Subject: Syringe pump module for analyser builders

Dear design team,

We supply fluid handling to builders of laboratory analysers, who fit our modules into their own machines. They want a compact single-channel syringe pump module that draws a reagent in and doses it out under the host's command. We expect to take 1,000 a year.

It uses a 5 ml glass syringe with a 30 mm stroke, divided into 1,000 steps. The plunger must run at up to 15 mm/s, with 60 N of thrust. Full-stroke error may be 1 %, repeatability 0.5 %. The syringe must connect to the inlet or the outlet, and the inlet to the outlet for flushing. A change between neighbouring connections may take 0.35 s. The fluid path must bear 6.8 bar from the line. Liquids are water, buffers and dilute acids and alkalis, indoors at 15 to 35 °C.

The bay is 75 mm wide and 145 mm high. Depth is 100 mm, without tubes and the mating plug, and mass 900 g. Two M3 screws hold the module from the front, upper right and lower left, 43 mm apart across and 117 mm in height. Behind them stand the host's 8 mm round lugs, which run back through the whole bay. The tubes are 3.2 mm, with 1/4-28 flat-bottom fittings. The host gives 24 V DC, 1.5 A at most, and RS-232 or RS-485, through a 15-pin D-sub at the rear.

The front sits behind the analyser's door. A technician must be able to take off everything that touches liquid from the front, without disturbing the drive.

Your precision machining shop will build it. It has no mould or die tooling, and assembles by hand at the bench.

Regards,
Product manager, fluidics

The designer's answer:

**What the plunger has to push**

A 14.57 mm bore gives 166.7 mm² × 30 mm = 5.00 ml. The 60 N thrust is then 60 / 166.7 = 0.36 MPa, or 3.6 bar. I allow 20 N for seal drag, so the drive must give 80 N at 15 mm/s.

The line's 6.8 bar is a different case: 0.68 × 166.7 = 113 N on the piston. The drive need not pump against that, but must hold it.

**Fitting the drive and valve into the bay**

The syringe hangs from the valve. A carriage carries the plunger and has a 23 mm wide opening, so it rises around the glass. Two NEMA 17 motors lie behind the plate, one above the other, with the controller board behind them.

| Choice | Option | At the brief's limits | Result |
|---|---|---|---|
| Plunger drive | Screw, motor in line below | 127 + 33.5 = 160.5 mm high, against 145 | out |
| | Rack, pinion on the motor's shaft | 80 N × 4.5 mm = 0.36 N·m, against 0.2 running | out |
| | Rack with a spur stage | 0.17 N·m | chosen |
| Pinion bearings | Both within the plate | 325 N on the front one at a stall, against 220 | out |
| | One behind the pinion, one ahead | 143 N | chosen |
| Liquid switching | Two check valves | a pressurised inlet flows straight to the outlet | out |
| | Three shut-off valves on a star | unswept branch carries reagent over | out |
| | One rotary plug | joins any two of three ports | chosen |

**Gearing that makes the step come out**

An 18-tooth motor pinion drives a 50-tooth wheel, whose shaft has 17 teeth on the rack, all module 0.5. One motor turn moves the plunger 2π × 4.25 × 18/50 = 9.61 mm. Five eighth-steps of a 1.8° motor make 0.03004 mm, so 1,000 steps make 30.04 mm.

At 15 mm/s the motor turns at 94 rpm. With 72 % efficiency it needs 80 × 0.00425 / (2.78 × 0.72) = 0.17 N·m, and has 0.2. That gives 94 N running, or 74 N after the seal's drag. Holding 6.8 bar takes 113 × 0.00425 / 2.78 = 0.17 N·m of the 0.28 available, without help from friction.

A stall is the worst case for the bearings: 0.28 × 2.78 / 0.00425 = 183 N at the tooth, 195 N along the line of action. The pinion's middle lies 14 mm ahead of the rear bearing, and the bearings are 19.1 mm apart, so the front one takes 195 × 14 / 19.1 = 143 N from the rack; the wheel adds at most 11 N. A steel cage pressed into the plate carries it on two posts; the rack runs past them in a window cut into the cage's side.

**Guiding the carriage against an offset push**

The rack's pitch line is 22.9 mm to the right of the plunger. The moment is 80 × 22.9 = 1,830 N·mm, which puts about 1,830 / 33 = 55 N on opposite halves of the 50 mm guide rods. These are bronze, 5 mm thick, and slide in V-ways in the plate's ribs. The right one is pinned solid, and the teeth push towards it. The left one is a gib, set by two cone-point screws that a key reaches through the rib.

Lost motion is estimated at 0.16 mm, just over five steps: 0.11 in gears and guide, and 0.05 round the plunger's ball. Each fill therefore runs ten steps past its end and comes back. A 32-slot cup on the motor's rear shaft gives a light barrier an edge every 0.15 mm on average. The pump homes by stalling the piston gently at the top; a screw in a slot stops the carriage below.

**A valve that seals itself**

A PTFE plug with a V passage turns in a tapered PPSU seat, 7 mm across at the ports. The spring gives about 6 N/mm × 5 mm = 30 N. Over the cone's 25 mm² projected area that is 1.2 MPa, above the line's 0.68. As the plug wears, it sinks; 0.8 mm down, where 1.2 mm of its passage is still open, the spring still gives 6 × 4.2 = 25 N, or 1.0 MPa.

The ports must meet the plug 120° apart. Radial tube ports at 60° from upright would leave only 0.7 mm of wall to the valve's screws. I lean them 30° and offset them by 1.75 mm, which brings them to the same places on the plug.

The motor drives the valve directly; I estimate 0.1 N·m, or 0.16 dry, against 0.2. A D socket and uneven flutes let shaft, stem and plug join one way only.

A stalled plunger pushes up on the valve with 132 N, 13.5 mm ahead of its seat. Each screw sees 132 × 13.5 / 14 / 2 = 64 N, against about 250 N of preload at 0.15 N·m.

**A piston seal that outlasts PTFE's creep**

A thin PTFE cup snaps over a steel head. An O-ring under its land keeps pressing it on the glass. At the top, another O-ring presses a PTFE flange on the glass's end. Liquid touches only PTFE, PPSU, glass, FEP and the tube's ETFE ferrule.

**Pieces for a shop without moulds**

At 1,000 a year every piece made here comes from bar, profile, sheet or wire.

| Pieces | Material | Process and what it asks |
|---|---|---|
| Plate | aluminium 6061-T6 | sawn channel profile, milled from behind and in front, key holes drilled from the left; constant section |
| Carriage, gear cover | aluminium 6061-T6 | milled; round pocket corners |
| Valve and encoder cups | aluminium 6061-T6 | turned, slotted from the open end; hub thread tapped through the rim |
| Guide and gib rods | phosphor bronze | turned, cross-drilled |
| Rack | steel C45 | milled, toothed, teeth hardened |
| Rack shim | stainless 304 | laser-cut; thickness sets the mesh |
| Lock plate | stainless 304 | laser-cut |
| Pinion cage | steel 11SMnPb30 | turned, windows milled from the sides |
| Pinion shaft | steel 42CrMo4 | turned, hobbed, hardened, journals ground last |
| Motor pinion | steel 42CrMo4 | turned, broached, hobbed |
| Gear wheel | phosphor bronze | turned, hobbed |
| Valve body | PPSU | turned, ports tapped, seat finished last to remove burrs |
| Plug, tip, insert, washers | PTFE | turned; plug also fluted and drilled |
| Stem, retainer, syringe cap, piston head, rod | stainless 303 | turned; stem milled and broached, rod's ball milled flat in front |
| Valve spring | stainless 304 | coiled |
| Board | FR4 | four layers, soldered |

Bought parts are the motors, bearings, glass, O-rings, tubes and fittings, screws, dowels, standoffs, fibre washers and the board's components.

**Wires, assembly and service**

Each motor has four short wires to its own plug on the board. No cable moves with the carriage.

1. Press the dowels and cage into the plate, slide the gear shaft in from behind and close its cover.
2. Run the carriage in from above, so that its rack rolls onto the free pinion. Set the gib and fit the stop screw.
3. Bolt on the motors, then the standoffs and board.
4. Build the valve and syringe on the bench, push them on from the front with the flat of the plunger's ball forward, and screw the lock plate over it.

For service, the tubes, the lock plate and two valve screws free the whole wetted assembly forwards. The plate shuts in the valve's retainer, so it cannot unscrew in use. For the drive, the board comes off first, from behind.

**Check against the brief**

Three things hold up the release: mass, the board's circuit and the buyer's answer on the door. The 57 g called for below have not been milled out of the model that follows.

- 1,000 a year, no moulds or dies: met in our shop; the plate's channel profile needs an extruder's die.
- Width 75 mm: met, 65. Height 145 mm: met, 129 over the tube nuts.
- Depth 100 mm: met. Syringe cap to D-sub is 35.5 + 63.3 = 99 mm, on standoffs of 50 mm. The cups' hubs lie inside the rims; ahead of them they would ask for standoffs of 55 mm, and 104 mm in all. The key reaches each hub screw through a hole in the rim, which lies ahead of the light barrier and so clear of its beam.
- Mass 900 g: missed, about 957 g estimated. The motors alone are 2 × 206.6 = 413 g. The standoffs are aluminium, since brass ones would add 10.4 × (8.5 / 2.7 − 1) = 22 g. At least 57 g, or 57 / 2.7 = 21 cm³, must be milled out of the plate and carriage; whether they can spare that between their pockets and threads, and stay stiff enough, has still to be worked out.
- Host screws and lugs: met; the board is notched for both lugs, and the upper one passes the valve's motor with 1.2 mm to spare.
- Tube fittings and D-sub: met, 1/4-28 flat-bottom ports for 3.2 mm tubes, and 15 pins at the rear.
- 24 V, 1.5 A, and both serial links: to be tested. The drivers, controller and serial chips aren't in the model yet, and must be laid out first.
- 5 ml, 30 mm, 1,000 steps: met, 5.00 ml and 0.03004 mm a step.
- 60 N at 15 mm/s: to be tested; calculated at 74 N net, with the seal's drag estimated.
- Error 1 %, repeatability 0.5 %: to be tested by weighing.
- Three connections: met; the plug's two legs lie 120° apart, as do the three ports where they meet it, so each third of a turn joins another pair. Change in 0.35 s: to be tested; 120° at 480°/s is 0.25 s, about 0.28 with ramps.
- 6.8 bar: to be tested on every valve. This syringe holds it but cannot pump against it.
- Liquids: met by the wetted materials. 15 to 35 °C: to be tested, with a worn piston seal at 15 °C.
- Wetted parts off from the front: met. The lock plate over the plunger's ball is screwed on from the front; a lock screw from the left would sit 13 mm deep, with only 11 mm beside the carriage in a centred bay. The keyhole's walls carry the thrust, so the plate only has to keep the ball in and, by the flat on its front, from turning. At the top of the stroke it stays 3 mm below the glass.

Weak spots: the carriage comes within about 5 mm of the valve, so the host's door must guard fingers. Opening that door must, through a switch, cut the module's 24 V and relieve a pressurised line, whose 113 N would otherwise push the unpowered plunger. Switch and relief are the analyser builder's to fit, and our manual must demand both before the module is put to use; the buyer has still to agree to them. The pinion's flanks are estimated at 980 MPa of the 1,150 that they last at, so the mesh needs a life test. There is no brake; without power the plunger can drift.

design.py (build123d, millimetres) builds the pieces and their assembly, and ends with product, the parts list, where each made piece names the folder of its shop programs. Its other words: bodies: what moves as one, the first standing still; joins: how the copies of a body hold; joints: a tree, each at 0 in the pose drawn; stops: copies that meet at the end of a range; couples: gears, screws, belts and cables; springs: their two ends; cables: drawn only; order: each copy with the way it comes from, and how far; show: about six seconds of the product at work; stands: false if it is held, hung or bolted down; mounted: what a wall, door or bench holds; part_of: the larger machine; yearly: how many are made in a year; spec: the ratings, loads, sizes and flows of such a product; drives: what moves each axis; tools: tool points with their payload; tolerances: datums, sizes and fits that matter, by piece. Part 1 of 2:

FILE: design.py
"""OEM syringe pump module: a 5 ml syringe on a rack drive, under a three-port plug valve."""

from math import acos, cos, degrees, dist, pi, radians, sin, sqrt, tan

from build123d import *

# x runs to the right, z up from the plate's foot; a "depth" is measured forward from the plate's back.

# Threads: pitch and tap drill by diameter. 6.35 is 1/4-28 UNF.
UNF = 6.35
THREADS = {2.5: (0.45, 2.05), 3: (0.5, 2.5), UNF: (25.4 / 28, 5.5), 14: (1, 13)}
M3_CLEAR, M25_CLEAR = 3.4, 2.9
LEAD_IN, EDGE_BREAK, DRILL_POINT, CENTRE_D = 0.3, 0.2, 140, 1.6

# Plate: a channel with a V-way in each rib
PLATE_W, PLATE_H, WEB, RIB_DEPTH, CHANNEL_W, BEVEL = 65, 127, 12.5, 21.5, 54, 3
WAY_HALF, WAY_ROOT_R = 4.25, 1.5
WAY_DEPTH, WAY_APEX = WEB + WAY_HALF, CHANNEL_W / 2 + WAY_HALF
PANEL_HOLES = [(21.5, 122), (-21.5, 5)]
PANEL_CBORE_D, PANEL_CBORE_DEPTH = 6.5, 3.5

# The two axes
SYRINGE_X, SYRINGE_DEPTH, VALVE_Z = -4.75, 26, 104.5
VALVE_AT, MOTOR_AT = (SYRINGE_X, VALVE_Z), (7, 29.5)
STROKE, OVERTRAVEL = 30, 1
UP, DOWN = STROKE / 2, STROKE / 2 + OVERTRAVEL

# Stepper motors, NEMA 17
MOTOR_W, MOTOR_L, CAP_CORNERS_D, CORE_CORNERS_D, CORNER_BLEND = 42, 33.5, 53.5, 50, 2
FRONT_CAP_L, CORE_L, CAP_EAR, CORNER_STEP, CROSS_W = 11.5, 11.5, 1.5, 2.5, 22
MOTOR_PITCH, PILOT_D, PILOT_H, PILOT_SEAT = 31, 22, 2, 2.3
SHAFT_D, SHAFT_FLAT, SHAFT_FRONT, SHAFT_REAR, FLAT_L = 5, 2, 11, 9, 7.5  # shaft ends
D_HOLE_PLAY, D_PILOT = 0.04, 2 * SHAFT_FLAT  # broached holes that take the shaft and its flat
ROTOR_D, AIR_GAP, COIL_ROOM_D, COIL_END = 25.6, 0.2, 37, 4  # inside of the motor
MOTOR_BOLTS = [(-MOTOR_PITCH / 2, MOTOR_PITCH / 2), (MOTOR_PITCH / 2, -MOTOR_PITCH / 2)]
MOTOR_TIES = [(-x, y) for x, y in MOTOR_BOLTS]
MOTOR_BOLT_L, TIE_L, LEAD_DEPTH, LEAD_PITCH = 40, 25, -27, 1.5
BOLT_TAP = MOTOR_BOLT_L - (MOTOR_L - CORNER_STEP) + 0.8
HOLDING_NM, RUNNING_NM = 0.28, 0.2

# Spur stage and rack: 9.61 mm a motor turn, so five eighth steps are the pump's step of 0.03 mm
MODULE, PRESSURE_ANGLE, BACKLASH = 0.5, 20, 0.03
MOTOR_TEETH, WHEEL_TEETH, PINION_TEETH, RACK_GAPS = 18, 50, 17, 30
STAGE_LEAN = 24
CENTRES = MODULE * (MOTOR_TEETH + WHEEL_TEETH) / 2
PINION_AT = (MOTOR_AT[0] + CENTRES * sin(radians(STAGE_LEAN)), MOTOR_AT[1] + CENTRES * cos(radians(STAGE_LEAN)))
PINION_R, STAGE_RATIO = MODULE * PINION_TEETH / 2, WHEEL_TEETH / MOTOR_TEETH
DRIVE_EFFICIENCY = 0.72

# Gear cover, bearings and their pockets
COVER_W, COVER_H, COVER_T, COVER_R, COVER_GAP = 42, 54, 3.5, 5, 0.2
COVER_AT = (MOTOR_AT[0], MOTOR_AT[1] + (COVER_H - MOTOR_W) / 2)
COVER_SCREWS, COVER_DOWELS, COVER_JACKS = [(-8.5, 57), (-8.5, 14)], [(-1.5, 57), (23.5, 25)], [(-5, 51.5), (23.5, 19.5)]
COUNTERSINK_D, COVER_SINK, COVER_TAP, DOWEL_D, DOWEL_L, DOWEL_HOLE = 6.7, 0.1, 5.5, 3, 8, 6
FRONT_BEARING, REAR_BEARING = (4, 5.6, 6, 9, 4), (4, 5.6, 6, 10, 3)
SEAT_PLAY = 0.01  # H7: the outer rings slide in by hand
FRONT_SEAT_D, REAR_SEAT_D = FRONT_BEARING[3] + SEAT_PLAY, REAR_BEARING[3] + SEAT_PLAY
MOTOR_BEARING = (5, 8.5, 8.9, 16, 5)  # 625
WHEEL_POCKET_D, WHEEL_POCKET, FRONT_LIP_D, REAR_LIP_D = 27, 7, 7.5, 8.5
MOTOR_POCKET_D, MOTOR_POCKET = 12, 11.5
JOURNAL_PRESS, END_ROOM = 0.003, 0.1  # k5; the cover does not clamp the bearings
FRONT_SEAT, REAR_SEAT = 19.2, COVER_T - REAR_BEARING[4] + END_ROOM  # the depth at which each bearing begins
FRONT_LIP = FRONT_SEAT + FRONT_BEARING[4]

# Pinion cage: two posts carry the front bearing ahead of the pinion, which so runs between bearings 19 apart.
# Under the rated load the shaft tilts 0.5 mrad and the flanks bear 980 MPa, of the 1150 that they last at
CAGE_D, CAGE_PRESS, CAGE_BORE, CAGE_END, CAGE_EYE_W, CAGE_POST_W, CAGE_GAP = 14, 0.04, 10, 24, 10.8, 6.8, 0.3
CAGE_FLANGE, CAGE_FLANGE_D, CAGE_FLATS = (WHEEL_POCKET + 0.1, WHEEL_POCKET + 1.1), 17, 15
CAGE_POCKET, CAGE_POCKET_R = (CAGE_FLATS + 0.1, CAGE_FLANGE_D + 0.6), 4.4  # it takes the flange by its flats, and so turns a window to the rack

# Gears, each by its depths
MOTOR_PINION = (SHAFT_FRONT - FLAT_L, 8.5)  # it stops on the end of the shaft's flat
WHEEL_FACE, WHEEL_BORE, WHEEL_PRESS, COLLAR_D = (3.8, 6.8), 5, 0.04, 7.2
PINION_FACE, FRONT_COLLAR_D = (13.6, 18.6), 5.2

# Carriage
CAR_W, CAR_H, CAR_FOOT, CAR_BACK, CAR_FRONT = 53, 54, 16.3, WEB + 0.25, 30
CAR_T = CAR_FRONT - CAR_BACK
OPENING_W, OPENING_FOOT, OPENING_WALL, OPENING_R, OPENING_FILLET, OPENING_EDGE = 23, 9.3, 2, 3.2, 2.5, 0.4
BALL_D, BALL_RISE, KEYHOLE_D, KEYHOLE_SLOT, KEYHOLE_DEPTH = 6, 4.8, 6.05, 3.5, 5
BALL_KEY, BALL_KEY_PLAY = 2, 0.02  # a flat on the ball's front lies behind the lock plate, so the plunger cannot turn but can still tilt to suit the glass
LOCK_PLATE, LOCK_REACH, LOCK_PLAY, LOCK_TAP = (13.5, 8.5, 1.5), 6.5, 0.2, 5.3  # screwed on from the front, it keeps the ball in its keyhole
LOCK_SEAT, LOCK_X, LOCK_PLATE_X = SYRINGE_DEPTH + BALL_KEY, SYRINGE_X - LOCK_REACH, SYRINGE_X - LOCK_REACH / 2
GUIDE_D, GUIDE_L, GUIDE_FOOT, GUIDE_PLAY = 5, 50, 2, 0.01  # bronze rods in the V-ways, with their play as the gib is set
GUIDE_X = WAY_APEX - (GUIDE_D / 2 + GUIDE_PLAY) * sqrt(2)
GROOVE_APEX = GUIDE_X - GUIDE_D / 2 * sqrt(2)
PIN_D, PIN_L, PIN_RISE, PIN_END, PIN_HOLE = 2, 10, 4.5, 29.7, 8.5  # the right rod is pinned solid
# The left rod is a gib: two cone-point screws in it stand in dimples of the carriage, and are turned through the plate's rib at mid stroke
GIB_ROOM, GIB_SCREW_RISES, GIB_SCREW_D, GIB_SCREW_L, GIB_SCREW_END, KEY_HOLE_D = 0.2, (6, 48), 2.5, 6, 29.6, 2.5
GIB_APEX, GIB_POINT_D = GROOVE_APEX - GIB_ROOM, 0.65
DIMPLE = CAR_W / 2 - (GIB_SCREW_END - GIB_SCREW_L) + GIB_POINT_D / 2
STOP_X, STOP_SLOT_W, STOP_SLOT_DEPTH, STOP_SPARE = -20, 4, 4, 1  # stop screw and slot
STOP_AT, STOP_L = (STOP_X, 46), 16

# Rack and its pocket
RACK_L, POCKET_RIGHT_X, RACK_DEPTHS, RACK_FLANGE = 45.5, 23, (13.4, 18.8, 27.5), 3.2
RACK_X, RACK_Z = PINION_AT[0] + PINION_R, PINION_AT[1] + pi * MODULE / 2  # half a tooth high, so that the pocket clears the cage at the lowest
POCKET_LEFT_X, POCKET_R, POCKET_PLAY = PINION_AT[0] - CAGE_EYE_W / 2 - CAGE_GAP, 2.7, 0.06
SHIM_T, SHIM_L = 0.2, 38  # picked from 0.1 to 0.3 to set the mesh
RACK_CORNER = POCKET_R - SHIM_T  # the rack's chamfers clear the pocket's round corners, so that it seats on its shim
RACK_SCREW_Z, RACK_SCREW_DEPTH, RACK_CBORE_D, RACK_CBORE = (33.5, 54.5), 24, 5.2, 1.9

# Valve, from its rear face forward
VALVE_D, VALVE_L, VALVE_EDGE_R, VALVE_SCREWS, VALVE_SCREW_L = 28, 20.5, 0.8, [(-11, 0), (11, 0)], 25
VALVE_SCREW_HOLE, VALVE_TAP = 3.2, VALVE_SCREW_L - VALVE_L + 0.8
PORT_PLANE, PORT_LEAN, PORT_FLOOR, PORT_PLAIN, PASSAGE_D = SYRINGE_DEPTH - WEB, 30, 6, 1.4, 1.6
# The spring's 30 N give 1.2 MPa on the cone, with 2.2 of land on each side of the passage. The plug settles 0.15, and can sink 1.4
PLUG_D, PLUG_TAPER, PLUG_SPAN, CONE_END, BORE_END = 7, 10, (3.3, 16.8), 10.1, 18.5
LEG_D, LEG_LAG = 2, 0.2  # the plug's passage is wider than the ports and lies behind them, so 1.2 stays open until it has sunk 0.8
WEEP_D, WEEP_LEAN, WEEP_Z = 1, 240, 17.9  # vents the room at the plug's nose, where a seep would lift it
DRAIN_D, DRAIN_LEAN, DRAIN_Z = 2.5, 180, 7.5  # a seep past the cone's large end drips out of the chamber's lowest point, where it is seen
STATION = 120
PORT_OFFSET = PLUG_D / 2 * sin(radians(STATION / 2 - PORT_LEAN))  # brings the ports to the plug 120 degrees apart
PORTS = [(180, 0), (-PORT_LEAN, -PORT_OFFSET), (PORT_LEAN, PORT_OFFSET)]  # syringe, inlet, outlet: lean and offset
RETAINER_THREAD, CHAMBER_TAP, CHAMBER_L = 14, 7, 8.8
# The plug's fluted head lies shut in the stem's steel cup: 0.7 MPa on its flanks in use, 3 at a stall.
# The flutes are uneven, so it enters one way only, and its play lets the plug follow its seat
PLUG_HEAD_D, PLUG_HEAD_L, DRIVE_L, DRIVE_PLAY = 8.8, 4.3, 4, 0.04
FLUTES, FLUTE_PITCH_R, FLUTE_R, LOBE_R = (0, 80, 180, 280), 4.1, 1.15, 1.1
STEM_D, STEM_CUP_D, STEM_CUP, STEM_END, STEM_SOCKET = 8, 10.5, (0.1, PLUG_SPAN[0] + DRIVE_L), -6, 5  # the plug can lift 0.5, to the shaft's end
STEM_PILOT_D, CHIP_ROOM = 4.2, 2.5  # the socket is blind, so the broach's chips gather below it
STEM_RING, STEM_SQUEEZE, STEM_GROOVE = (9, 1), 0.15, (0.9, 2.5)  # a greased O-ring on the cup keeps a seep from spring and motor
THRUST_T, SPRING_D, SPRING_WIRE, SPRING_COILS, SPRING_FITTED, SPRING_FREE = 1, 10.6, 1.1, 2.5, 7.5, 12.5
THRUST_Z = STEM_CUP[0] - THRUST_T
SPRING_Z = THRUST_Z - SPRING_FITTED
SPIGOT_D, SPIGOT_PLAY, SPIGOT_L, RETAINER_NOSE, RETAINER_BORE, RELIEF = 13, 0.06, 9.4, 5.5, 11, (12.7, 1.6)
RETAINER_D, RETAINER_T, RETAINER_FLATS, RETAINER_RIM = 16, 2.5, 14, 0.7  # the rim stays round and shuts the thread's mouth
RECESS_D, RECESS = RETAINER_D + 0.3, RETAINER_T + 0.05  # the plate shuts in the retainer's collar, so it cannot back out

# Syringe, 5 ml; heights in the product
BORE_D, GLASS_D, GLASS_FOOT, GLASS_NECK_D, GLUE_GAP = 14.57, 18.5, 43.5, 17, 0.1
SHOULDER_GAP = 0.3  # between the cap's mouth and the glass's shoulder, filled with glue
CAP_D, CAP_FOOT, CAP_H, CAP_ROOF, CAP_RIBS, RIB_DEEP = 19, 79.8, 8, 2.2, 48, 0.25
PORT_WASHER_D, PORT_WASHER_T = THREADS[UNF][1] + 0.1, 1  # tight in the port, so it stays when the syringe is changed
STUD_TOP = VALVE_Z - PORT_FLOOR - PORT_WASHER_T - CAP_FOOT
STUD_NECK_D, STUD_RELIEF, STUD_NOSE, INSERT_STEM_D, STEM_PRESS = 5, 1.8, 1.9, 3, 0.03
# The insert lies loose in the glass; an O-ring behind its thin flange presses that on the glass's end
INSERT_PLAY, INSERT_FLANGE_D, INSERT_FLANGE_T, CAP_RING, SQUEEZE = 0.04, 16.8, 0.5, (15, 1), 0.2
CAP_GLAND = CAP_RING[1] * (1 - SQUEEZE)
PISTON_TOP, TIP_H, TIP_D, SKIRT_H, CROWN_EDGE = 64.5, 7, 14.4, 3.1, 0.5
INSERT_FOOT = PISTON_TOP + UP
HEAD_D, HEAD_T = 14, 2.5
# The tip is a thin cup over an O-ring of 75 Shore, which presses its land on the glass with 50 N. Ahead of the ring the wall lies tight on the head,
# so that steel takes the liquid's pressure and the PTFE's shrinking. New, it bears on the glass with 175 N (about 20 N of drag);
# at 15 C and 6.8 bar, with the land's interference all worn off and the ring relaxed by a quarter, 50 N are left
SEAL_PRESS, TIP_LAND, TIP_BORE_D, TIP_BORE, TIP_PRESS = 0.03, (3.5, 4.2), 12.6, 5.8, 0.03
PISTON_RING, PISTON_SQUEEZE, PISTON_RING_Z, PISTON_GROOVE_W = (9, 2), 0.2, 3.8, 2.6
# The tip's lead-in (ISO 3601-2) has rounded edges, and opens wider than the greased ring, which stands 13.3 across in its groove
TIP_MOUTH_D, TIP_LEAD_ANGLE, TIP_MOUTH_R, TIP_THROAT_R = 13.5, 20, 0.1, 0.5
# Its skirt stretches 3 % to snap behind the head's barb, and the glass leaves it too little room to slip back.
# The barb's recess runs out at the lead-in's angle, so the ring meets no square edge on its way in
BARB_D, BEAD_H, SKIRT_GAP = 13, 1.5, 0.1
BALL_Z, HEAD_FOOT = CAR_FOOT + BALL_RISE, PISTON_TOP - TIP_H - HEAD_T
ROD_D, ROD_NECK_D, ROD_NECK_L = 4.8, 3, 8
ROD_END_D, ROD_END_L, ROD_PRESS, BALL_FLAT_D = 4, 8, 0.03, 2

# Tube fittings, 1/4-28 flat bottom, from the port's floor outward
TUBE_D, FERRULE_D, FERRULE_L, FERRULE_CONE, NUT_BORE = 3.2, 5.3, 3, 2, 3.5
NUT_HEAD_D, NUT_HEAD, NUT_FLUTES, NUT_MOUTH, NUT_CONE, NUT_EDGE_R = 10.5, (12, 20.5), 6, (6, 3), 1.8, 1.2
NUT_FLUTE_R, NUT_FLUTE_DEEP = 8, 0.65
INLET_RUN, OUTLET_RUN = (20, [(50, 11), (300, 12)]), (22, [(170, 15), (86, 48)])  # straight length, then radius and angle

# Slotted cups on the rear shafts
CUP_D, CUP_WALL, CUP_HUB_D, CUP_HUB_L, CUP_WEB, CUP_L, CUP_SLOT_L, CUP_GAP = 26, 1, 10, 6, 1.5, 9, 4, 1
VALVE_SLOTS = [(0, 4), (STATION, 2), (-STATION, 2)]  # angle and width; the wide one is home
ENCODER_COUNT = 32  # one slot to ten steps; its edges lie closer than the 7.2 degrees by which a stepper slips
ENCODER_SLOTS = [(360 / ENCODER_COUNT * i, 1.5) for i in range(ENCODER_COUNT)]

# Board and what stands on it, as seen from the front
BOARD_BEHIND, BOARD_T, BOARD_W, BOARD_FOOT, NOTCH, NOTCH_R = 50, 1.6, 60, 1.5, (15.2, 114.5), 3
LOW_NOTCH = (-NOTCH[0], PLATE_H - NOTCH[1])  # each notch passes the host's lug behind a panel hole
STANDOFFS = [(26, 103.3), (26, 5.5), (-26, 76), (-26, 18)]
STANDOFF_AF, STANDOFF_STUD, STANDOFF_TAP, BOARD_HOLE = 4.7, 6, 6.8, 3.2
FIBRE_D, FIBRE_T = 8, 0.8
DSUB_AT, DSUB_SCREWS, DSUB_PITCH, DSUB_ROWS, DSUB_FLANGE, DSUB_RISE = (23.3, 68.3), 33.3, 2.77, 2.84, (12.5, 39.2, 0.8), 5  # DA-15
BARRIER, BARRIER_SLOT, BARRIER_FLOOR, BARRIER_PINS = (6, 13, 11), 5, 3, (2.54, 10)
BARRIER_MARK = (1.6, 0.2, 5)  # a dimple in each end: diameter, depth, height
BARRIER_R = (CUP_D - CUP_WALL) / 2 + 1
BARRIERS = [(VALVE_AT[0], VALVE_AT[1] + BARRIER_R, 0), (MOTOR_AT[0] - BARRIER_R, MOTOR_AT[1], 90)]
BULK_AT, BULK_D, BULK_L, BULK_LEADS, BULK_BEND = (27, 95.5), 10, 16, 5, 2
SOCKETS, SOCKET, SOCKET_PITCH = [(-19, 66), (-19, 55)], (12.4, 5.75, 7), 2.5  # JST XH
PLUG_SIZE, PLUG_GRIP, SOCKET_FLOOR = (10.7, 4.1, 7.6), 0.04, 2
LEAD_OUT, LEAD_HOLE = 1.2, 1


def front(x, z, depth=0):
    """A place whose own z points at the viewer, and whose own y points up."""
    return Pos(x, -depth, z) * Rot(90, 0, 0)


def rear(x, z, behind=0):
    """A place whose own z points away from the viewer, and whose own y points up."""
    return Pos(x, behind, z) * Rot(90, 180, 0)


def side(x, depth, z):
    """A place on the side that x lies on, whose own z points outward."""
    return Pos(x, -depth, z) * Rot(0, 90 if x > 0 else -90, 0)


def port(lean, offset, out=0):
    """A place on a port's axis, in the valve's coordinates, with its own z pointing outward."""
    return Pos(0, 0, PORT_PLANE) * Rot(0, 0, -lean) * Pos(offset, out, 0) * Rot(-90, 0, 0)


def shifted(points, by):
    return [(x + by[0], y + by[1]) for x, y in points]


def broken(points):
    """An outline's corners; a corner (r, z, c) is chamfered by c."""
    out = []
    for before, corner, after in zip(points[-1:] + points, points, points[1:] + points[:1]):
        at = corner[:2]
        towards = (before[:2], after[:2]) if len(corner) > 2 else ()
        out += [tuple(a + (b - a) * corner[2] / dist(at, to) for a, b in zip(at, to)) for to in towards] or [at]
    return out


def half_section(points):
    """The sketch that a turned piece is revolved from."""
    with BuildSketch(Plane.XZ) as section:
        with BuildLine():
            Polyline(*broken(points), close=True)
        make_face()
    return section.sketch


def turned(points):
    with BuildPart() as body:
        revolve(half_section(points), Axis.Z)
    return body.part


def point_length(d, angle=DRILL_POINT):
    return d / 2 / tan(radians(angle / 2))


def drilled_depth(d, tapped_depth):
    """Full-diameter depth of a blind tapped hole."""
    return tapped_depth + 1.6 * THREADS[d][0]


def bore(d, depth, lead=LEAD_IN, pointed=False):
    """A hole that goes down from z = 0, with a lead-in."""
    mouth = [(d / 2 + lead, 0), (d / 2, -lead)] if lead else [(d / 2, 0)]
    return turned([(0, 0), *mouth, (d / 2, -depth), (0, -depth - pointed * point_length(d))])


def tapped(d, depth):
    """A blind tapped hole that goes down from z = 0."""
    core, deep = THREADS[d][1], drilled_depth(d, depth)
    return turned([(0, 0), (d / 2 + EDGE_BREAK, 0), (d / 2, -EDGE_BREAK), (d / 2, -depth), (core / 2, -depth),
                   (core / 2, -deep), (0, -deep - point_length(core))])


def d_hole():
    """The section that takes a motor's shaft (NEMA 17: 5 across, 4.5 over the flat), with the flat on +x."""
    with BuildSketch() as section:
        Circle((SHAFT_D + D_HOLE_PLAY) / 2)
        with Locations((SHAFT_FLAT + D_HOLE_PLAY / 2, 0)):
            Rectangle(SHAFT_D, SHAFT_D, align=(Align.MIN, Align.CENTER), mode=Mode.SUBTRACT)
    return section.sketch


def from_back(at, depth=0):
    """Where a hole enters a face that looks to the rear."""
    return Pos(*at, depth) * Rot(180, 0, 0)


def tip_r(teeth):
    return MODULE * (teeth + 2) / 2


def tooth_gaps(teeth):
    """The gaps of an involute gear with a tooth on +x."""
    pitch_r = MODULE * teeth / 2
    base_r, root_r, out_r = pitch_r * cos(radians(PRESSURE_ANGLE)), pitch_r - 1.25 * MODULE, tip_r(teeth) + 0.1

    def roll(r):
        angle = acos(min(base_r / r, 1))
        return tan(angle) - angle

    def flank(r, way):
        angle = pi / teeth + way * ((pi * MODULE / 2 + BACKLASH) / 2 / pitch_r - roll(pitch_r) + roll(r))
        return r * cos(angle), r * sin(angle)

    radii = (root_r, pitch_r - 0.4 * MODULE, pitch_r + 0.4 * MODULE, out_r)
    with BuildSketch() as gap:
        with BuildLine():
            flanks = [Spline(*[flank(r, way) for r in radii]) for way in (-1, 1)]
            Line(flanks[0] @ 0, flanks[1] @ 0)
            Line(flanks[0] @ 1, flanks[1] @ 1)
        make_face()
    with BuildSketch() as gaps:
        with PolarLocations(0, teeth):
            add(gap.sketch)
    return gaps.sketch


def plate_section(stock=0.0):
    """The right half of the channel as (x, depth), with stock on the back, the floor and the V-way."""
    half, inner = PLATE_W / 2, CHANNEL_W / 2
    return [(half, -stock), (half, RIB_DEPTH - BEVEL), (half - BEVEL, RIB_DEPTH), (inner, RIB_DEPTH),
            (inner, WAY_DEPTH + WAY_HALF - stock * sqrt(2)), (WAY_APEX - stock * sqrt(2), WAY_DEPTH),
            (inner - stock * (sqrt(2) - 1), WEB + stock)]


KEY_HOLES = [(-PLATE_W / 2, CAR_FOOT + rise, WAY_DEPTH) for rise in GIB_SCREW_RISES]


def make_plate():
    right = plate_section()
    with BuildPart() as plate:
        with BuildSketch(Plane.XZ) as section:
            Polygon(*right, *[(-x, depth) for x, depth in reversed(right)], align=None)
            fillet([v for v in section.vertices() if abs(abs(v.X) - WAY_APEX) < 0.01], WAY_ROOT_R)
        extrude(amount=-PLATE_H)
        # Panel holes and the valve's seat
        with Locations(*[(*at, WEB) for at in PANEL_HOLES]):
            add(bore(PANEL_CBORE_D, PANEL_CBORE_DEPTH, 0), mode=Mode.SUBTRACT)
            add(bore(M3_CLEAR, WEB, 0), mode=Mode.SUBTRACT)
        with Locations((*VALVE_AT, WEB)):
            add(bore(RECESS_D, RECESS), mode=Mode.SUBTRACT)
            with Locations((0, 0, -RECESS)):
                add(bore(SPIGOT_D, WEB), mode=Mode.SUBTRACT)
            with Locations(*VALVE_SCREWS):
                add(tapped(3, VALVE_TAP), mode=Mode.SUBTRACT)
        # Ways for the key to the gib's screws
        with Locations(*[Pos(*at) * Rot(0, -90, 0) for at in KEY_HOLES]):
            add(bore(KEY_HOLE_D, (PLATE_W - CHANNEL_W) / 2, 0), mode=Mode.SUBTRACT)
        # From behind: valve motor, standoffs and stop screw
        add(from_back(VALVE_AT) * bore(PILOT_D + 0.05, PILOT_SEAT), mode=Mode.SUBTRACT)
        with Locations(*[from_back(at) for at in shifted(MOTOR_BOLTS, VALVE_AT)]):
            add(tapped(3, BOLT_TAP), mode=Mode.SUBTRACT)
        with Locations(*[from_back(at) for at in STANDOFFS]):
            add(tapped(3, STANDOFF_TAP), mode=Mode.SUBTRACT)
        add(from_back(STOP_AT) * bore(3, WEB, EDGE_BREAK), mode=Mode.SUBTRACT)
        # Gear case
        with BuildSketch():
            with Locations(COVER_AT):
                RectangleRounded(COVER_W + 2 * COVER_GAP, COVER_H + 2 * COVER_GAP, COVER_R + COVER_GAP)
        extrude(amount=COVER_T, mode=Mode.SUBTRACT)
        add(from_back(MOTOR_AT) * bore(MOTOR_POCKET_D, MOTOR_POCKET, 0), mode=Mode.SUBTRACT)
        add(from_back(PINION_AT) * bore(WHEEL_POCKET_D, WHEEL_POCKET, 0), mode=Mode.SUBTRACT)
        with BuildSketch():
            with Locations(PINION_AT):
                RectangleRounded(*CAGE_POCKET, CAGE_POCKET_R)
        extrude(amount=CAGE_FLANGE[1], mode=Mode.SUBTRACT)
        add(from_back(PINION_AT, CAGE_FLANGE[1]) * bore(CAGE_D, WEB), mode=Mode.SUBTRACT)
        with Locations(*[from_back(at, COVER_T) for at in shifted(MOTOR_BOLTS, MOTOR_AT)]):
            add(tapped(3, BOLT_TAP - COVER_T), mode=Mode.SUBTRACT)
        with Locations(*[from_back(at, COVER_T) for at in COVER_SCREWS]):
            add(tapped(3, COVER_TAP), mode=Mode.SUBTRACT)
        with Locations(*[from_back(at, COVER_T) for at in COVER_DOWELS]):
            add(bore(DOWEL_D, DOWEL_HOLE, pointed=True), mode=Mode.SUBTRACT)
    return plate.part


def in_cover(points):
    return shifted(points, (-COVER_AT[0], -COVER_AT[1]))


def make_gear_cover():
    motor, pinion = in_cover([MOTOR_AT, PINION_AT])
    with BuildPart() as cover:
        with BuildSketch():
            RectangleRounded(COVER_W, COVER_H, COVER_R)
        extrude(amount=COVER_T)
        add(from_back(motor) * bore(PILOT_D + 0.05, COVER_T), mode=Mode.SUBTRACT)  # NEMA 17 pilot
        with Locations((*pinion, COVER_T)):
            add(bore(REAR_SEAT_D, REAR_BEARING[4]), mode=Mode.SUBTRACT)
            Hole(REAR_LIP_D / 2)
        with Locations(*[(*at, COVER_T) for at in in_cover(COVER_DOWELS)]):
            add(bore(DOWEL_D + 0.02, COVER_T), mode=Mode.SUBTRACT)
        with Locations(*shifted(MOTOR_BOLTS, motor)):
            Hole(M3_CLEAR / 2)
        with Locations(*[(*at, COVER_T) for at in in_cover(COVER_JACKS)]):  # M3: the cover's own screws jack it off its dowels
            add(bore(3, COVER_T, EDGE_BREAK), mode=Mode.SUBTRACT)
        with Locations(*[from_back(at) for at in in_cover(COVER_SCREWS)]):
            add(bore(M3_CLEAR, COVER_T, (COUNTERSINK_D - M3_CLEAR) / 2 + COVER_SINK), mode=Mode.SUBTRACT)
    return cover.part


CAGE_R = (CAGE_D + CAGE_PRESS) / 2
PINION_CAGE = [(CAGE_BORE / 2, CAGE_FLANGE[0], LEAD_IN), (CAGE_FLANGE_D / 2, CAGE_FLANGE[0], EDGE_BREAK), (CAGE_FLANGE_D / 2, CAGE_FLANGE[1]), (CAGE_R, CAGE_FLANGE[1]),
               (CAGE_R, WEB - LEAD_IN), (CAGE_R - 0.1, WEB), (CAGE_R - 0.1, CAGE_END, LEAD_IN), (FRONT_LIP_D / 2, CAGE_END), (FRONT_LIP_D / 2, FRONT_LIP),
               (FRONT_SEAT_D / 2, FRONT_LIP), (FRONT_SEAT_D / 2, FRONT_SEAT, LEAD_IN), (CAGE_BORE / 2, FRONT_SEAT)]
CAGE_CUTS = [(CAGE_FLATS, CAGE_FLANGE[0], CAGE_FLANGE[1]), (CAGE_POST_W, WEB, FRONT_SEAT), (CAGE_EYE_W, FRONT_SEAT, CAGE_END)]  # width left, from, to


def make_pinion_cage():  # the rack runs through either window
    with BuildPart() as cage:
        revolve(half_section(PINION_CAGE), Axis.Z)
        for width, near, far in CAGE_CUTS:
            with BuildSketch(Plane.XY.offset(near)):
                Circle(CAGE_FLANGE_D)
                Rectangle(width, 2 * CAGE_D, mode=Mode.SUBTRACT)
            extrude(amount=far - near, mode=Mode.SUBTRACT)
    return cage.part


# The carriage's own origin lies in the middle of its back's lower edge.
RACK_POCKET = (POCKET_LEFT_X, RACK_Z - CAR_FOOT - (RACK_L + POCKET_PLAY) / 2, POCKET_RIGHT_X, RACK_Z - CAR_FOOT + (RACK_L + POCKET_PLAY) / 2)
STOP_SLOT = (STOP_AT[1] - CAR_FOOT - UP - STOP_SPARE - 1.5, STOP_AT[1] - CAR_FOOT + DOWN + 1.5)
# The way that lets the carriage run on and off over the pinion's cage
PINION_WAY, PINION_WAY_DEPTH = (POCKET_LEFT_X, 0, POCKET_LEFT_X + CAGE_EYE_W + 2 * CAGE_GAP, RACK_POCKET[1] + 2 * POCKET_R), CAGE_END + CAGE_GAP


def on_flank(way, y, depth, inward=0):
    """Where a hole enters the carriage's right (1) or left (-1) side."""
    return Pos(way * (CAR_W / 2 - inward), y, depth - CAR_BACK) * Rot(0, 90 * way, 0)


def opening_outline(grow=0.0):
    with BuildSketch() as outline:
        with Locations((SYRINGE_X, OPENING_FOOT + CAR_H / 2)):
            RectangleRounded(OPENING_W + 2 * grow, CAR_H + 2 * grow, OPENING_R + grow)
    return outline.sketch


def opening():
    """The room for the syringe."""
    with BuildPart() as room:
        with BuildSketch(Plane.XY.offset(OPENING_WALL)):
            add(opening_outline())
        extrude(amount=CAR_T)
        fillet(room.faces().sort_by(Axis.Z)[0].edges(), OPENING_FILLET)
    return room.part


def carriage_side(apex):
    """One side of the carriage's section, with a V-groove that reaches in to apex."""
    half, way, mouth = CAR_W / 2, WAY_DEPTH - CAR_BACK, CAR_W / 2 - apex
    return [(half, 0), (half, way - mouth), (apex, way), (half, way + mouth), (half, CAR_T - BEVEL), (half - BEVEL, CAR_T)]


def make_carriage():
    half = CAR_W / 2
    x0, y0, x1, y1 = RACK_POCKET
    with BuildPart() as carriage:
        with BuildSketch(Plane.XZ):
            Polygon(*carriage_side(GROOVE_APEX), *[(-x, z) for x, z in reversed(carriage_side(GIB_APEX))], align=None)
        extrude(amount=-CAR_H)
        add(opening(), mode=Mode.SUBTRACT)
        with BuildSketch(Plane.XY.offset(CAR_T)):
            add(opening_outline(OPENING_EDGE))
        with BuildSketch(Plane.XY.offset(CAR_T - OPENING_EDGE)):
            add(opening_outline())
        loft(mode=Mode.SUBTRACT)
        # Seat for the lock plate, and keyhole for the plunger's ball
        with Locations((LOCK_PLATE_X, 0, LOCK_SEAT - CAR_BACK)):
            Box(LOCK_PLATE[0] + LOCK_PLAY, OPENING_FOOT + 1, CAR_T, align=(Align.CENTER, Align.MIN, Align.MIN), mode=Mode.SUBTRACT)
        with Locations((SYRINGE_X, BALL_RISE, LOCK_SEAT - CAR_BACK)):
            add(bore(KEYHOLE_D, KEYHOLE_DEPTH), mode=Mode.SUBTRACT)
            Box(KEYHOLE_SLOT, OPENING_FOOT, KEYHOLE_DEPTH, align=(Align.CENTER, Align.MIN, Align.MAX), mode=Mode.SUBTRACT)
        with Locations((LOCK_X, BALL_RISE, LOCK_SEAT - CAR_BACK)):
            add(tapped(3, LOCK_TAP), mode=Mode.SUBTRACT)
        # Rack pocket, the pinion's way out and the stop slot, in the back
        with BuildSketch():
            with Locations(((x0 + x1) / 2, (y0 + y1) / 2)):
                RectangleRounded(x1 - x0, y1 - y0, POCKET_R)
        extrude(amount=RACK_DEPTHS[2] - CAR_BACK, mode=Mode.SUBTRACT)
        with Locations(PINION_WAY[:2]):
            Box(PINION_WAY[2] - PINION_WAY[0], PINION_WAY[3], PINION_WAY_DEPTH - CAR_BACK, align=Align.MIN, mode=Mode.SUBTRACT)
        with BuildSketch():
            with Locations((STOP_X, sum(STOP_SLOT) / 2)):
                SlotOverall(STOP_SLOT[1] - STOP_SLOT[0], STOP_SLOT_W, rotation=90)
        extrude(amount=STOP_SLOT_DEPTH, mode=Mode.SUBTRACT)
        with Locations(*[on_flank(1, z - CAR_FOOT, RACK_SCREW_DEPTH) for z in RACK_SCREW_Z]):
            add(bore(RACK_CBORE_D, RACK_CBORE, 0), mode=Mode.SUBTRACT)
            add(bore(M25_CLEAR, half - POCKET_RIGHT_X, 0), mode=Mode.SUBTRACT)
        # Hole for the guide rod's pin, and dimples for the gib's screws
        with Locations(on_flank(1, PIN_RISE, WAY_DEPTH)):
            add(bore(PIN_D, PIN_HOLE, 0, pointed=True), mode=Mode.SUBTRACT)
        with Locations(*[on_flank(-1, rise, WAY_DEPTH) for rise in GIB_SCREW_RISES]):
            add(turned([(0, 0), (DIMPLE, 0), (0, -DIMPLE)]), mode=Mode.SUBTRACT)
    return carriage.part


GUIDE_ROD = [(CENTRE_D / 2, 0), (GUIDE_D / 2, 0, 0.5), (GUIDE_D / 2, GUIDE_L, 0.5), (0, GUIDE_L), (0, CENTRE_D / 2)]


def make_guide_rod():
    with BuildPart() as rod:
        revolve(half_section(GUIDE_ROD), Axis.Z)
        with Locations(Plane.YZ.shift_origin((0, 0, PIN_RISE - GUIDE_FOOT))):
            Hole(PIN_D / 2)
    return rod.part


GIB_HOLES = [rise - GUIDE_FOOT for rise in GIB_SCREW_RISES]


def make_gib_rod():  # M2.5
    with BuildPart() as rod:
        revolve(half_section(GUIDE_ROD), Axis.Z)
        with Locations(*[Plane.YZ.shift_origin((0, 0, z)) for z in GIB_HOLES]):
            Hole(GIB_SCREW_D / 2)
    return rod.part


# The rack's own origin lies on its pitch line, in the middle tooth; z is depth.
RACK_BACK = POCKET_RIGHT_X - SHIM_T - RACK_X
RACK_OUTLINE = [(-MODULE, -RACK_L / 2), (RACK_BACK, -RACK_L / 2, RACK_CORNER), (RACK_BACK, RACK_L / 2, RACK_CORNER), (-MODULE, RACK_L / 2)]
RACK_HOLES = [z - RACK_Z for z in RACK_SCREW_Z]


def make_rack():
    near, step, far = RACK_DEPTHS
    half, slope = (pi * MODULE / 2 + BACKLASH) / 2, tan(radians(PRESSURE_ANGLE))
    gap = [(x, way * (half - x * slope)) for x, way in ((-MODULE, -1), (1.25 * MODULE, -1), (1.25 * MODULE, 1), (-MODULE, 1))]
    with BuildPart() as rack:
        with BuildSketch(Plane.XY.offset(near)):
            Polygon(*broken(RACK_OUTLINE), align=None)
            with GridLocations(0, pi * MODULE, 1, RACK_GAPS):
                Polygon(*gap, align=None, mode=Mode.SUBTRACT)
        extrude(amount=far - near)
        with Locations((RACK_BACK - RACK_FLANGE, 0, step)):
            Box(RACK_BACK, RACK_L, far - step, align=(Align.MAX, Align.CENTER, Align.MIN), mode=Mode.SUBTRACT)
        with Locations(*[Pos(RACK_BACK, y, RACK_SCREW_DEPTH) * Rot(0, 90, 0) for y in RACK_HOLES]):
            add(bore(2.5, RACK_FLANGE, EDGE_BREAK), mode=Mode.SUBTRACT)
    return rack.part


SHIM_W, SHIM_HOLES = RACK_DEPTHS[2] - RACK_DEPTHS[0], [(y, RACK_SCREW_DEPTH - RACK_DEPTHS[0]) for y in RACK_HOLES]


def make_rack_shim():
    with BuildPart() as shim:
        with BuildSketch():
            Rectangle(SHIM_L, SHIM_W, align=(Align.CENTER, Align.MIN))
            with Locations(*SHIM_HOLES):
                Circle(M25_CLEAR / 2, mode=Mode.SUBTRACT)
        extrude(amount=SHIM_T)
    return shim.part


def make_lock_plate():
    """Its own origin lies midway between the plunger's ball and the screw."""
    width, height, thick = LOCK_PLATE
    with BuildPart() as plate:
        with BuildSketch():
            RectangleRounded(width, height, 1)
            with Locations((-LOCK_REACH / 2, 0)):
                Circle(M3_CLEAR / 2, mode=Mode.SUBTRACT)
        extrude(amount=thick)
    return plate.part


KNURL_R, REAR_SHOULDER, SHAFT_END = (WHEEL_BORE + WHEEL_PRESS) / 2, REAR_SEAT + REAR_BEARING[4], FRONT_LIP - 0.1
REAR_JOURNAL_D, FRONT_JOURNAL_D = REAR_BEARING[0] + JOURNAL_PRESS, FRONT_BEARING[0] + JOURNAL_PRESS


def pinion_shaft_section(stock=0.0):
    """With stock on the journals, which are ground after hardening."""
    rear_r, front_r, tip = REAR_JOURNAL_D / 2 + stock, FRONT_JOURNAL_D / 2 + stock, tip_r(PINION_TEETH)
    return [(0, REAR_SEAT + 0.1), (rear_r, REAR_SEAT + 0.1, LEAD_IN + stock), (rear_r, REAR_SHOULDER), (KNURL_R, REAR_SHOULDER, EDGE_BREAK),
            (KNURL_R, WHEEL_POCKET), (COLLAR_D / 2, WHEEL_POCKET), (COLLAR_D / 2, PINION_FACE[0]), (tip, PINION_FACE[0], EDGE_BREAK),
            (tip, PINION_FACE[1], EDGE_BREAK), (FRONT_COLLAR_D / 2, PINION_FACE[1]), (FRONT_COLLAR_D / 2, FRONT_SEAT), (front_r, FRONT_SEAT),
            (front_r, SHAFT_END, LEAD_IN + stock), (0, SHAFT_END)]


def make_pinion_shaft():  # the wheel's seat is knurled
    with BuildPart() as shaft:
        revolve(half_section(pinion_shaft_section()), Axis.Z)
        extrude(Pos(0, 0, PINION_FACE[0]) * tooth_gaps(PINION_TEETH), PINION_FACE[1] - PINION_FACE[0], (0, 0, 1), mode=Mode.SUBTRACT)
    return shaft.part


GEAR_WHEEL = [(WHEEL_BORE / 2, WHEEL_FACE[0]), (tip_r(WHEEL_TEETH), WHEEL_FACE[0], EDGE_BREAK), (tip_r(WHEEL_TEETH), WHEEL_FACE[1], EDGE_BREAK),
              (COLLAR_D / 2, WHEEL_FACE[1]), (COLLAR_D / 2, WHEEL_POCKET), (WHEEL_BORE / 2, WHEEL_POCKET, LEAD_IN)]


def make_gear_wheel():
    with BuildPart() as wheel:
        revolve(half_section(GEAR_WHEEL), Axis.Z)
        extrude(tooth_gaps(WHEEL_TEETH), WHEEL_POCKET, (0, 0, 1), mode=Mode.SUBTRACT)
    return wheel.part


MOTOR_PINION_BLANK = [(D_PILOT / 2, MOTOR_PINION[0]), (tip_r(MOTOR_TEETH), MOTOR_PINION[0], EDGE_BREAK),
                      (tip_r(MOTOR_TEETH), MOTOR_PINION[1], EDGE_BREAK), (D_PILOT / 2, MOTOR_PINION[1])]


def make_motor_pinion():  # the flat drives it, and retaining compound fills the play
    with BuildPart() as pinion:
        revolve(half_section(MOTOR_PINION_BLANK), Axis.Z)
        extrude(tooth_gaps(MOTOR_TEETH), MOTOR_PINION[1], (0, 0, 1), mode=Mode.SUBTRACT)
        add(from_back((0, 0), MOTOR_PINION[0]) * bore(D_PILOT, SHAFT_FRONT, LEAD_IN), mode=Mode.SUBTRACT)
        extrude(d_hole(), MOTOR_PINION[1], (0, 0, 1), mode=Mode.SUBTRACT)
    return pinion.part


HUB_BORE_R = SHAFT_D / 2 + 0.01
CUP = [(HUB_BORE_R, 0, LEAD_IN), (CUP_D / 2, 0, EDGE_BREAK), (CUP_D / 2, CUP_L), (CUP_D / 2 - CUP_WALL, CUP_L), (CUP_D / 2 - CUP_WALL, CUP_WEB),
       (CUP_HUB_D / 2, CUP_WEB), (CUP_HUB_D / 2, CUP_HUB_L, EDGE_BREAK), (HUB_BORE_R, CUP_HUB_L)]


def cup(slots):
    """A slotted rim that runs through a light barrier; the first slot lies on +y, the set screw on -x, tapped through the rim."""
    with BuildPart() as part:
        revolve(half_section(CUP), Axis.Z)
        with BuildSketch(Plane.XY.offset(CUP_L)):
            for angle, width in slots:
                with PolarLocations(CUP_D / 2, 1, 90 + angle):
                    Rectangle(4 * CUP_WALL, width)
        extrude(amount=-CUP_SLOT_L, mode=Mode.SUBTRACT)
        add(Pos(-CUP_D, 0, CUP_HUB_L / 2) * Rot(0, -90, 0) * bore(2.5, CUP_D, 0), mode=Mode.SUBTRACT)
    return part.part


def make_valve_cup():
    return cup(VALVE_SLOTS)


def make_encoder_cup():
    return cup(ENCODER_SLOTS)


def plug_r(z):
    return PLUG_D / 2 - (z - PORT_PLANE) * tan(radians(PLUG_TAPER))


CHAMBER_R = THREADS[RETAINER_THREAD][1] / 2
VALVE_OUTSIDE = [(VALVE_D / 2, 0, LEAD_IN), (VALVE_D / 2, VALVE_L), (0, VALVE_L)]
VALVE_SEAT = [(0, BORE_END), (plug_r(BORE_END), BORE_END), (plug_r(CHAMBER_L), CHAMBER_L, LEAD_IN), (CHAMBER_R, CHAMBER_L)]
VALVE_THREAD = [(CHAMBER_R, CHAMBER_TAP), (RETAINER_THREAD / 2, CHAMBER_TAP), (RETAINER_THREAD / 2, 0, EDGE_BREAK)]
VENTS = [(Pos(0, 0, z - PORT_PLANE) * port(lean, 0, VALVE_D / 2), d, VALVE_D / 2 - inner + 0.5)  # weep and drain: mouth, diameter, depth
         for d, lean, z, inner in ((WEEP_D, WEEP_LEAN, WEEP_Z, plug_r(WEEP_Z)), (DRAIN_D, DRAIN_LEAN, DRAIN_Z, CHAMBER_R))]
PORT_MOUTH = VALVE_D / 2 - 0.3
PORT = [(0, 0), (PASSAGE_D / 2, 0), (PASSAGE_D / 2, PORT_FLOOR), (THREADS[UNF][1] / 2, PORT_FLOOR), (THREADS[UNF][1] / 2, PORT_FLOOR + PORT_PLAIN),
        (UNF / 2, PORT_FLOOR + PORT_PLAIN), (UNF / 2, PORT_MOUTH), (UNF / 2 + 1, PORT_MOUTH + 1), (0, PORT_MOUTH + 1)]


def make_valve_body():
    with BuildPart() as body:
        revolve(half_section(VALVE_OUTSIDE + VALVE_SEAT + VALVE_THREAD), Axis.Z)
        fillet(body.faces().sort_by(Axis.Z)[-1].edges(), VALVE_EDGE_R)
        with Locations(*[port(*at) for at in PORTS]):  # 1/4-28 UNF, flat bottom
            add(turned(PORT), mode=Mode.SUBTRACT)
        with Locations(*VALVE_SCREWS):
            Hole(VALVE_SCREW_HOLE / 2)
        for mouth_at, d, depth in VENTS:
            add(mouth_at * bore(d, depth, 0), mode=Mode.SUBTRACT)
    return body.part


PLUG_NECK = PLUG_SPAN[0] + PLUG_HEAD_L
VALVE_PLUG = [(0, PLUG_SPAN[0]), (PLUG_HEAD_D / 2, PLUG_SPAN[0], EDGE_BREAK), (PLUG_HEAD_D / 2, PLUG_NECK), (plug_r(CONE_END), PLUG_NECK), (plug_r(CONE_END), CONE_END),
              (plug_r(PLUG_SPAN[1]), PLUG_SPAN[1], LEAD_IN), (0, PLUG_SPAN[1])]
PLUG_LEGS, LEG_PAST = (180, 180 + STATION), 0.6


def leg(lean, out=0):
    """A place on one leg of the plug's V passage."""
    return Pos(0, 0, -LEG_LAG) * port(lean, 0, out)


def fluted(grow=0.0):
    """The section of the plug's head, grown all round."""
    with BuildSketch() as section:
        Circle(PLUG_HEAD_D / 2 + grow)
        for angle in FLUTES:
            with PolarLocations(FLUTE_PITCH_R, 1, angle):
                Circle(FLUTE_R - grow, mode=Mode.SUBTRACT)
        fillet(section.vertices(), LOBE_R + grow)
    return section.sketch


def make_valve_plug():
    with BuildPart() as plug:
        revolve(half_section(VALVE_PLUG), Axis.Z)
        with Locations(*[leg(lean, PLUG_D) for lean in PLUG_LEGS]):
            add(turned([(0, 0), (LEG_D / 2, 0), (LEG_D / 2, -PLUG_D - LEG_PAST), (0, -PLUG_D - LEG_PAST - point_length(LEG_D, 118))]), mode=Mode.SUBTRACT)
        with BuildSketch(Plane.XY.offset(PLUG_SPAN[0])):
            Circle(PLUG_HEAD_D)
            add(fluted(), mode=Mode.SUBTRACT)
        extrude(amount=PLUG_HEAD_L, mode=Mode.SUBTRACT)
    return plug.part


STEM_GROOVE_R = RETAINER_BORE / 2 - STEM_RING[1] * (1 - STEM_SQUEEZE)
VALVE_STEM = [(0, STEM_END), (STEM_D / 2, STEM_END, LEAD_IN), (STEM_D / 2, STEM_CUP[0]), (STEM_CUP_D / 2, STEM_CUP[0], EDGE_BREAK), (STEM_CUP_D / 2, STEM_GROOVE[0]),
              (STEM_GROOVE_R, STEM_GROOVE[0]), (STEM_GROOVE_R, STEM_GROOVE[1]), (STEM_CUP_D / 2, STEM_GROOVE[1]), (STEM_CUP_D / 2, STEM_CUP[1], EDGE_BREAK), (0, STEM_CUP[1])]
SOCKET_MOUTH_D = SHAFT_D + D_HOLE_PLAY + 2 * LEAD_IN


def make_valve_stem():  # a D socket and the uneven flutes clock the plug to the motor's flat, and so to the home slot
    with BuildPart() as stem:
        revolve(half_section(VALVE_STEM), Axis.Z)
        with BuildSketch(Plane.XY.offset(PLUG_SPAN[0])):
            add(fluted(DRIVE_PLAY / 2))
        extrude(amount=DRIVE_L, mode=Mode.SUBTRACT)
        chamfer(stem.faces().sort_by(Axis.Z)[-1].inner_wires()[0].edges(), LEAD_IN)
        add(from_back((0, 0), STEM_END) * bore(STEM_PILOT_D, STEM_SOCKET + CHIP_ROOM, (SOCKET_MOUTH_D - STEM_PILOT_D) / 2, pointed=True), mode=Mode.SUBTRACT)
        extrude(Pos(0, 0, STEM_END) * d_hole(), STEM_SOCKET, (0, 0, 1), mode=Mode.SUBTRACT)
    return stem.part


THRUST_WASHER = [(STEM_D / 2 + 0.1, 0), (STEM_CUP_D / 2, 0), (STEM_CUP_D / 2, THRUST_T), (STEM_D / 2 + 0.1, THRUST_T, EDGE_BREAK)]


def make_thrust_washer():
    with BuildPart() as washer:
        revolve(half_section(THRUST_WASHER), Axis.Z)
    return washer.part


def make_valve_spring():
    with BuildPart() as spring:
        with BuildSketch():
            Circle(SPRING_D / 2)
            Circle(SPRING_D / 2 - SPRING_WIRE, mode=Mode.SUBTRACT)
        extrude(amount=SPRING_FITTED)
    return spring.part


SPIGOT_R, STEM_HOLE_R = (SPIGOT_D - SPIGOT_PLAY) / 2, STEM_D / 2 + 0.15
VALVE_RETAINER = [(STEM_HOLE_R, -SPIGOT_L), (SPIGOT_R, -SPIGOT_L, 0.5), (SPIGOT_R, -RETAINER_T), (RETAINER_D / 2, -RETAINER_T), (RETAINER_D / 2, 0),
                  (RELIEF[0] / 2, 0), (RELIEF[0] / 2, RELIEF[1]), (RETAINER_THREAD / 2, RELIEF[1]), (RETAINER_THREAD / 2, RETAINER_NOSE, 0.7),
                  (RETAINER_BORE / 2 + LEAD_IN, RETAINER_NOSE), (RETAINER_BORE / 2, RETAINER_NOSE - 3 * LEAD_IN), (RETAINER_BORE / 2, SPRING_Z), (STEM_HOLE_R, SPRING_Z)]


def make_valve_retainer():  # M14 x 1; the stem's O-ring runs in its bore
    with BuildPart() as retainer:
        revolve(half_section(VALVE_RETAINER), Axis.Z)
        with BuildSketch(Plane.XY.offset(-RETAINER_RIM)):
            Circle(RETAINER_D)
            Rectangle(RETAINER_FLATS, RETAINER_D, mode=Mode.SUBTRACT)
        extrude(amount=RETAINER_RIM - RETAINER_T, mode=Mode.SUBTRACT)
    return retainer.part

CAP_BORE_R, STUD_THREAD = (GLASS_NECK_D + GLUE_GAP) / 2, (CAP_H + STUD_RELIEF, STUD_TOP - STUD_NOSE)
SYRINGE_CAP = [(CAP_BORE_R, 0, LEAD_IN), (CAP_D / 2, 0, LEAD_IN), (CAP_D / 2, CAP_H, 0.5), (STUD_NECK_D / 2, CAP_H), (STUD_NECK_D / 2, STUD_THREAD[0]),
               (UNF / 2, STUD_THREAD[0]), (UNF / 2, STUD_THREAD[1] - 0.6), (STUD_NECK_D / 2, STUD_THREAD[1]), (STUD_NECK_D / 2, STUD_TOP, EDGE_BREAK),
               (INSERT_STEM_D / 2, STUD_TOP), (INSERT_STEM_D / 2, CAP_H - CAP_ROOF, LEAD_IN), (CAP_BORE_R, CAP_H - CAP_ROOF)]


def make_syringe_cap():  # 1/4-28 UNF stud, straight knurl
    with BuildPart() as cap:
        revolve(half_section(SYRINGE_CAP), Axis.Z)
        with BuildSketch():
            with PolarLocations(CAP_D / 2, CAP_RIBS):
                RegularPolygon(RIB_DEEP, 4)
        extrude(amount=CAP_H, mode=Mode.SUBTRACT)
    return cap.part


SEAL_R, INSERT_H, INSERT_L = (BORE_D + SEAL_PRESS) / 2, CAP_FOOT + CAP_H - CAP_ROOF - INSERT_FOOT, CAP_FOOT + STUD_TOP - INSERT_FOOT
INSERT_R, GLAND_FLOOR = (BORE_D - INSERT_PLAY) / 2, INSERT_H - CAP_GLAND
GLASS_END = GLAND_FLOOR - INSERT_FLANGE_T
CAP_INSERT = [(PASSAGE_D / 2, 0, LEAD_IN), (INSERT_R, 0, LEAD_IN), (INSERT_R, GLASS_END), (INSERT_FLANGE_D / 2, GLASS_END), (INSERT_FLANGE_D / 2, GLAND_FLOOR),
              (INSERT_R, GLAND_FLOOR), (INSERT_R, INSERT_H), ((INSERT_STEM_D + STEM_PRESS) / 2, INSERT_H),
              ((INSERT_STEM_D + STEM_PRESS) / 2, INSERT_L, EDGE_BREAK), (PASSAGE_D / 2, INSERT_L)]


def make_cap_insert():
    with BuildPart() as insert:
        revolve(half_section(CAP_INSERT), Axis.Z)
    return insert.part


PORT_WASHER = [(PASSAGE_D / 2, 0), (PORT_WASHER_D / 2, 0), (PORT_WASHER_D / 2, PORT_WASHER_T, EDGE_BREAK), (PASSAGE_D / 2, PORT_WASHER_T)]


def make_port_washer():  # the cap's nose sinks about 0.15 into it when finger-tight; drawn as cut
    with BuildPart() as washer:
        revolve(half_section(PORT_WASHER), Axis.Z)
    return washer.part


TIP_BORE_R, TIP_SLOPE, RAMP_END = TIP_BORE_D / 2, tan(radians(TIP_LEAD_ANGLE)), PISTON_RING_Z - PISTON_GROOVE_W / 2
TIP_LEAD_L, RAMP_START = (TIP_MOUTH_D / 2 - TIP_BORE_R) / TIP_SLOPE, RAMP_END - (BARB_D / 2 - TIP_BORE_R) / TIP_SLOPE
PISTON_TIP = [(TIP_MOUTH_D / 2, 0), (TIP_D / 2, 0), (TIP_D / 2, SKIRT_H), (SEAL_R, TIP_LAND[0]), (SEAL_R, TIP_LAND[1]), (TIP_D / 2, TIP_H - CROWN_EDGE),
              (TIP_D / 2 - CROWN_EDGE, TIP_H), (0, TIP_H), (0, TIP_BORE), (TIP_BORE_R, TIP_BORE), (TIP_BORE_R, RAMP_END), (BARB_D / 2, RAMP_START),
              (BARB_D / 2, BEAD_H), (TIP_BORE_R, BEAD_H), (TIP_BORE_R, TIP_LEAD_L)]


def make_piston_tip():
    with BuildPart() as tip:
        revolve(half_section(PISTON_TIP), Axis.Z)
        for edge_at, radius in (((TIP_MOUTH_D / 2, 0, 0), TIP_MOUTH_R), ((TIP_BORE_R, 0, TIP_LEAD_L), TIP_THROAT_R)):
            fillet(tip.edges().filter_by(GeomType.CIRCLE).sort_by_distance(edge_at)[0], radius)
    return tip.part


HEAD_H, NOSE_R, GROOVE_R = HEAD_T + TIP_BORE, (TIP_BORE_D + TIP_PRESS) / 2, TIP_BORE_R - PISTON_RING[1] * (1 - PISTON_SQUEEZE)
HEAD_NECK, HEAD_GROOVE = (HEAD_T - SKIRT_GAP, HEAD_T + BEAD_H), [HEAD_T + PISTON_RING_Z + way * PISTON_GROOVE_W / 2 for way in (-1, 1)]
PISTON_HEAD = [(ROD_END_D / 2, 0, EDGE_BREAK), (HEAD_D / 2, 0, LEAD_IN), (HEAD_D / 2, HEAD_NECK[0]), (TIP_BORE_R, HEAD_NECK[0]), (TIP_BORE_R, HEAD_NECK[1]),
               (BARB_D / 2, HEAD_NECK[1]), (BARB_D / 2, HEAD_T + RAMP_START), (NOSE_R, HEAD_GROOVE[0]), (GROOVE_R, HEAD_GROOVE[0]), (GROOVE_R, HEAD_GROOVE[1]),
               (NOSE_R, HEAD_GROOVE[1]), (NOSE_R, HEAD_H, LEAD_IN), (ROD_END_D / 2, HEAD_H)]


def make_piston_head():  # its end backs the tip's crown, and its barb holds the tip against suction and drag
    with BuildPart() as head:
        revolve(half_section(PISTON_HEAD), Axis.Z)
    return head.part


# The rod's own origin is the centre of its ball.
ROD_SHOULDER, ROD_END_R, BALL_FOOT = HEAD_FOOT - BALL_Z, (ROD_END_D + ROD_PRESS) / 2, -sqrt(BALL_D ** 2 - BALL_FLAT_D ** 2) / 2
PLUNGER_ROD = [(0, 0), (ROD_NECK_D / 2, 0), (ROD_NECK_D / 2, ROD_NECK_L - 0.5), (ROD_D / 2, ROD_NECK_L), (ROD_D / 2, ROD_SHOULDER),
               (ROD_END_R, ROD_SHOULDER), (ROD_END_R, ROD_SHOULDER + ROD_END_L, LEAD_IN), (CENTRE_D / 2, ROD_SHOULDER + ROD_END_L),
               (0, ROD_SHOULDER + ROD_END_L - CENTRE_D / 2)]


def make_plunger_rod():  # its end is knurled for the head
    with BuildPart() as rod:
        revolve(half_section(PLUNGER_ROD), Axis.Z)
        Sphere(BALL_D / 2)
        split(bisect_by=Plane.XY.offset(BALL_FOOT))
        with Locations((0, BALL_KEY_PLAY - BALL_KEY, 0)):
            Box(BALL_D, BALL_D, BALL_D, align=(Align.CENTER, Align.MAX, Align.CENTER), mode=Mode.SUBTRACT)
    return rod.part
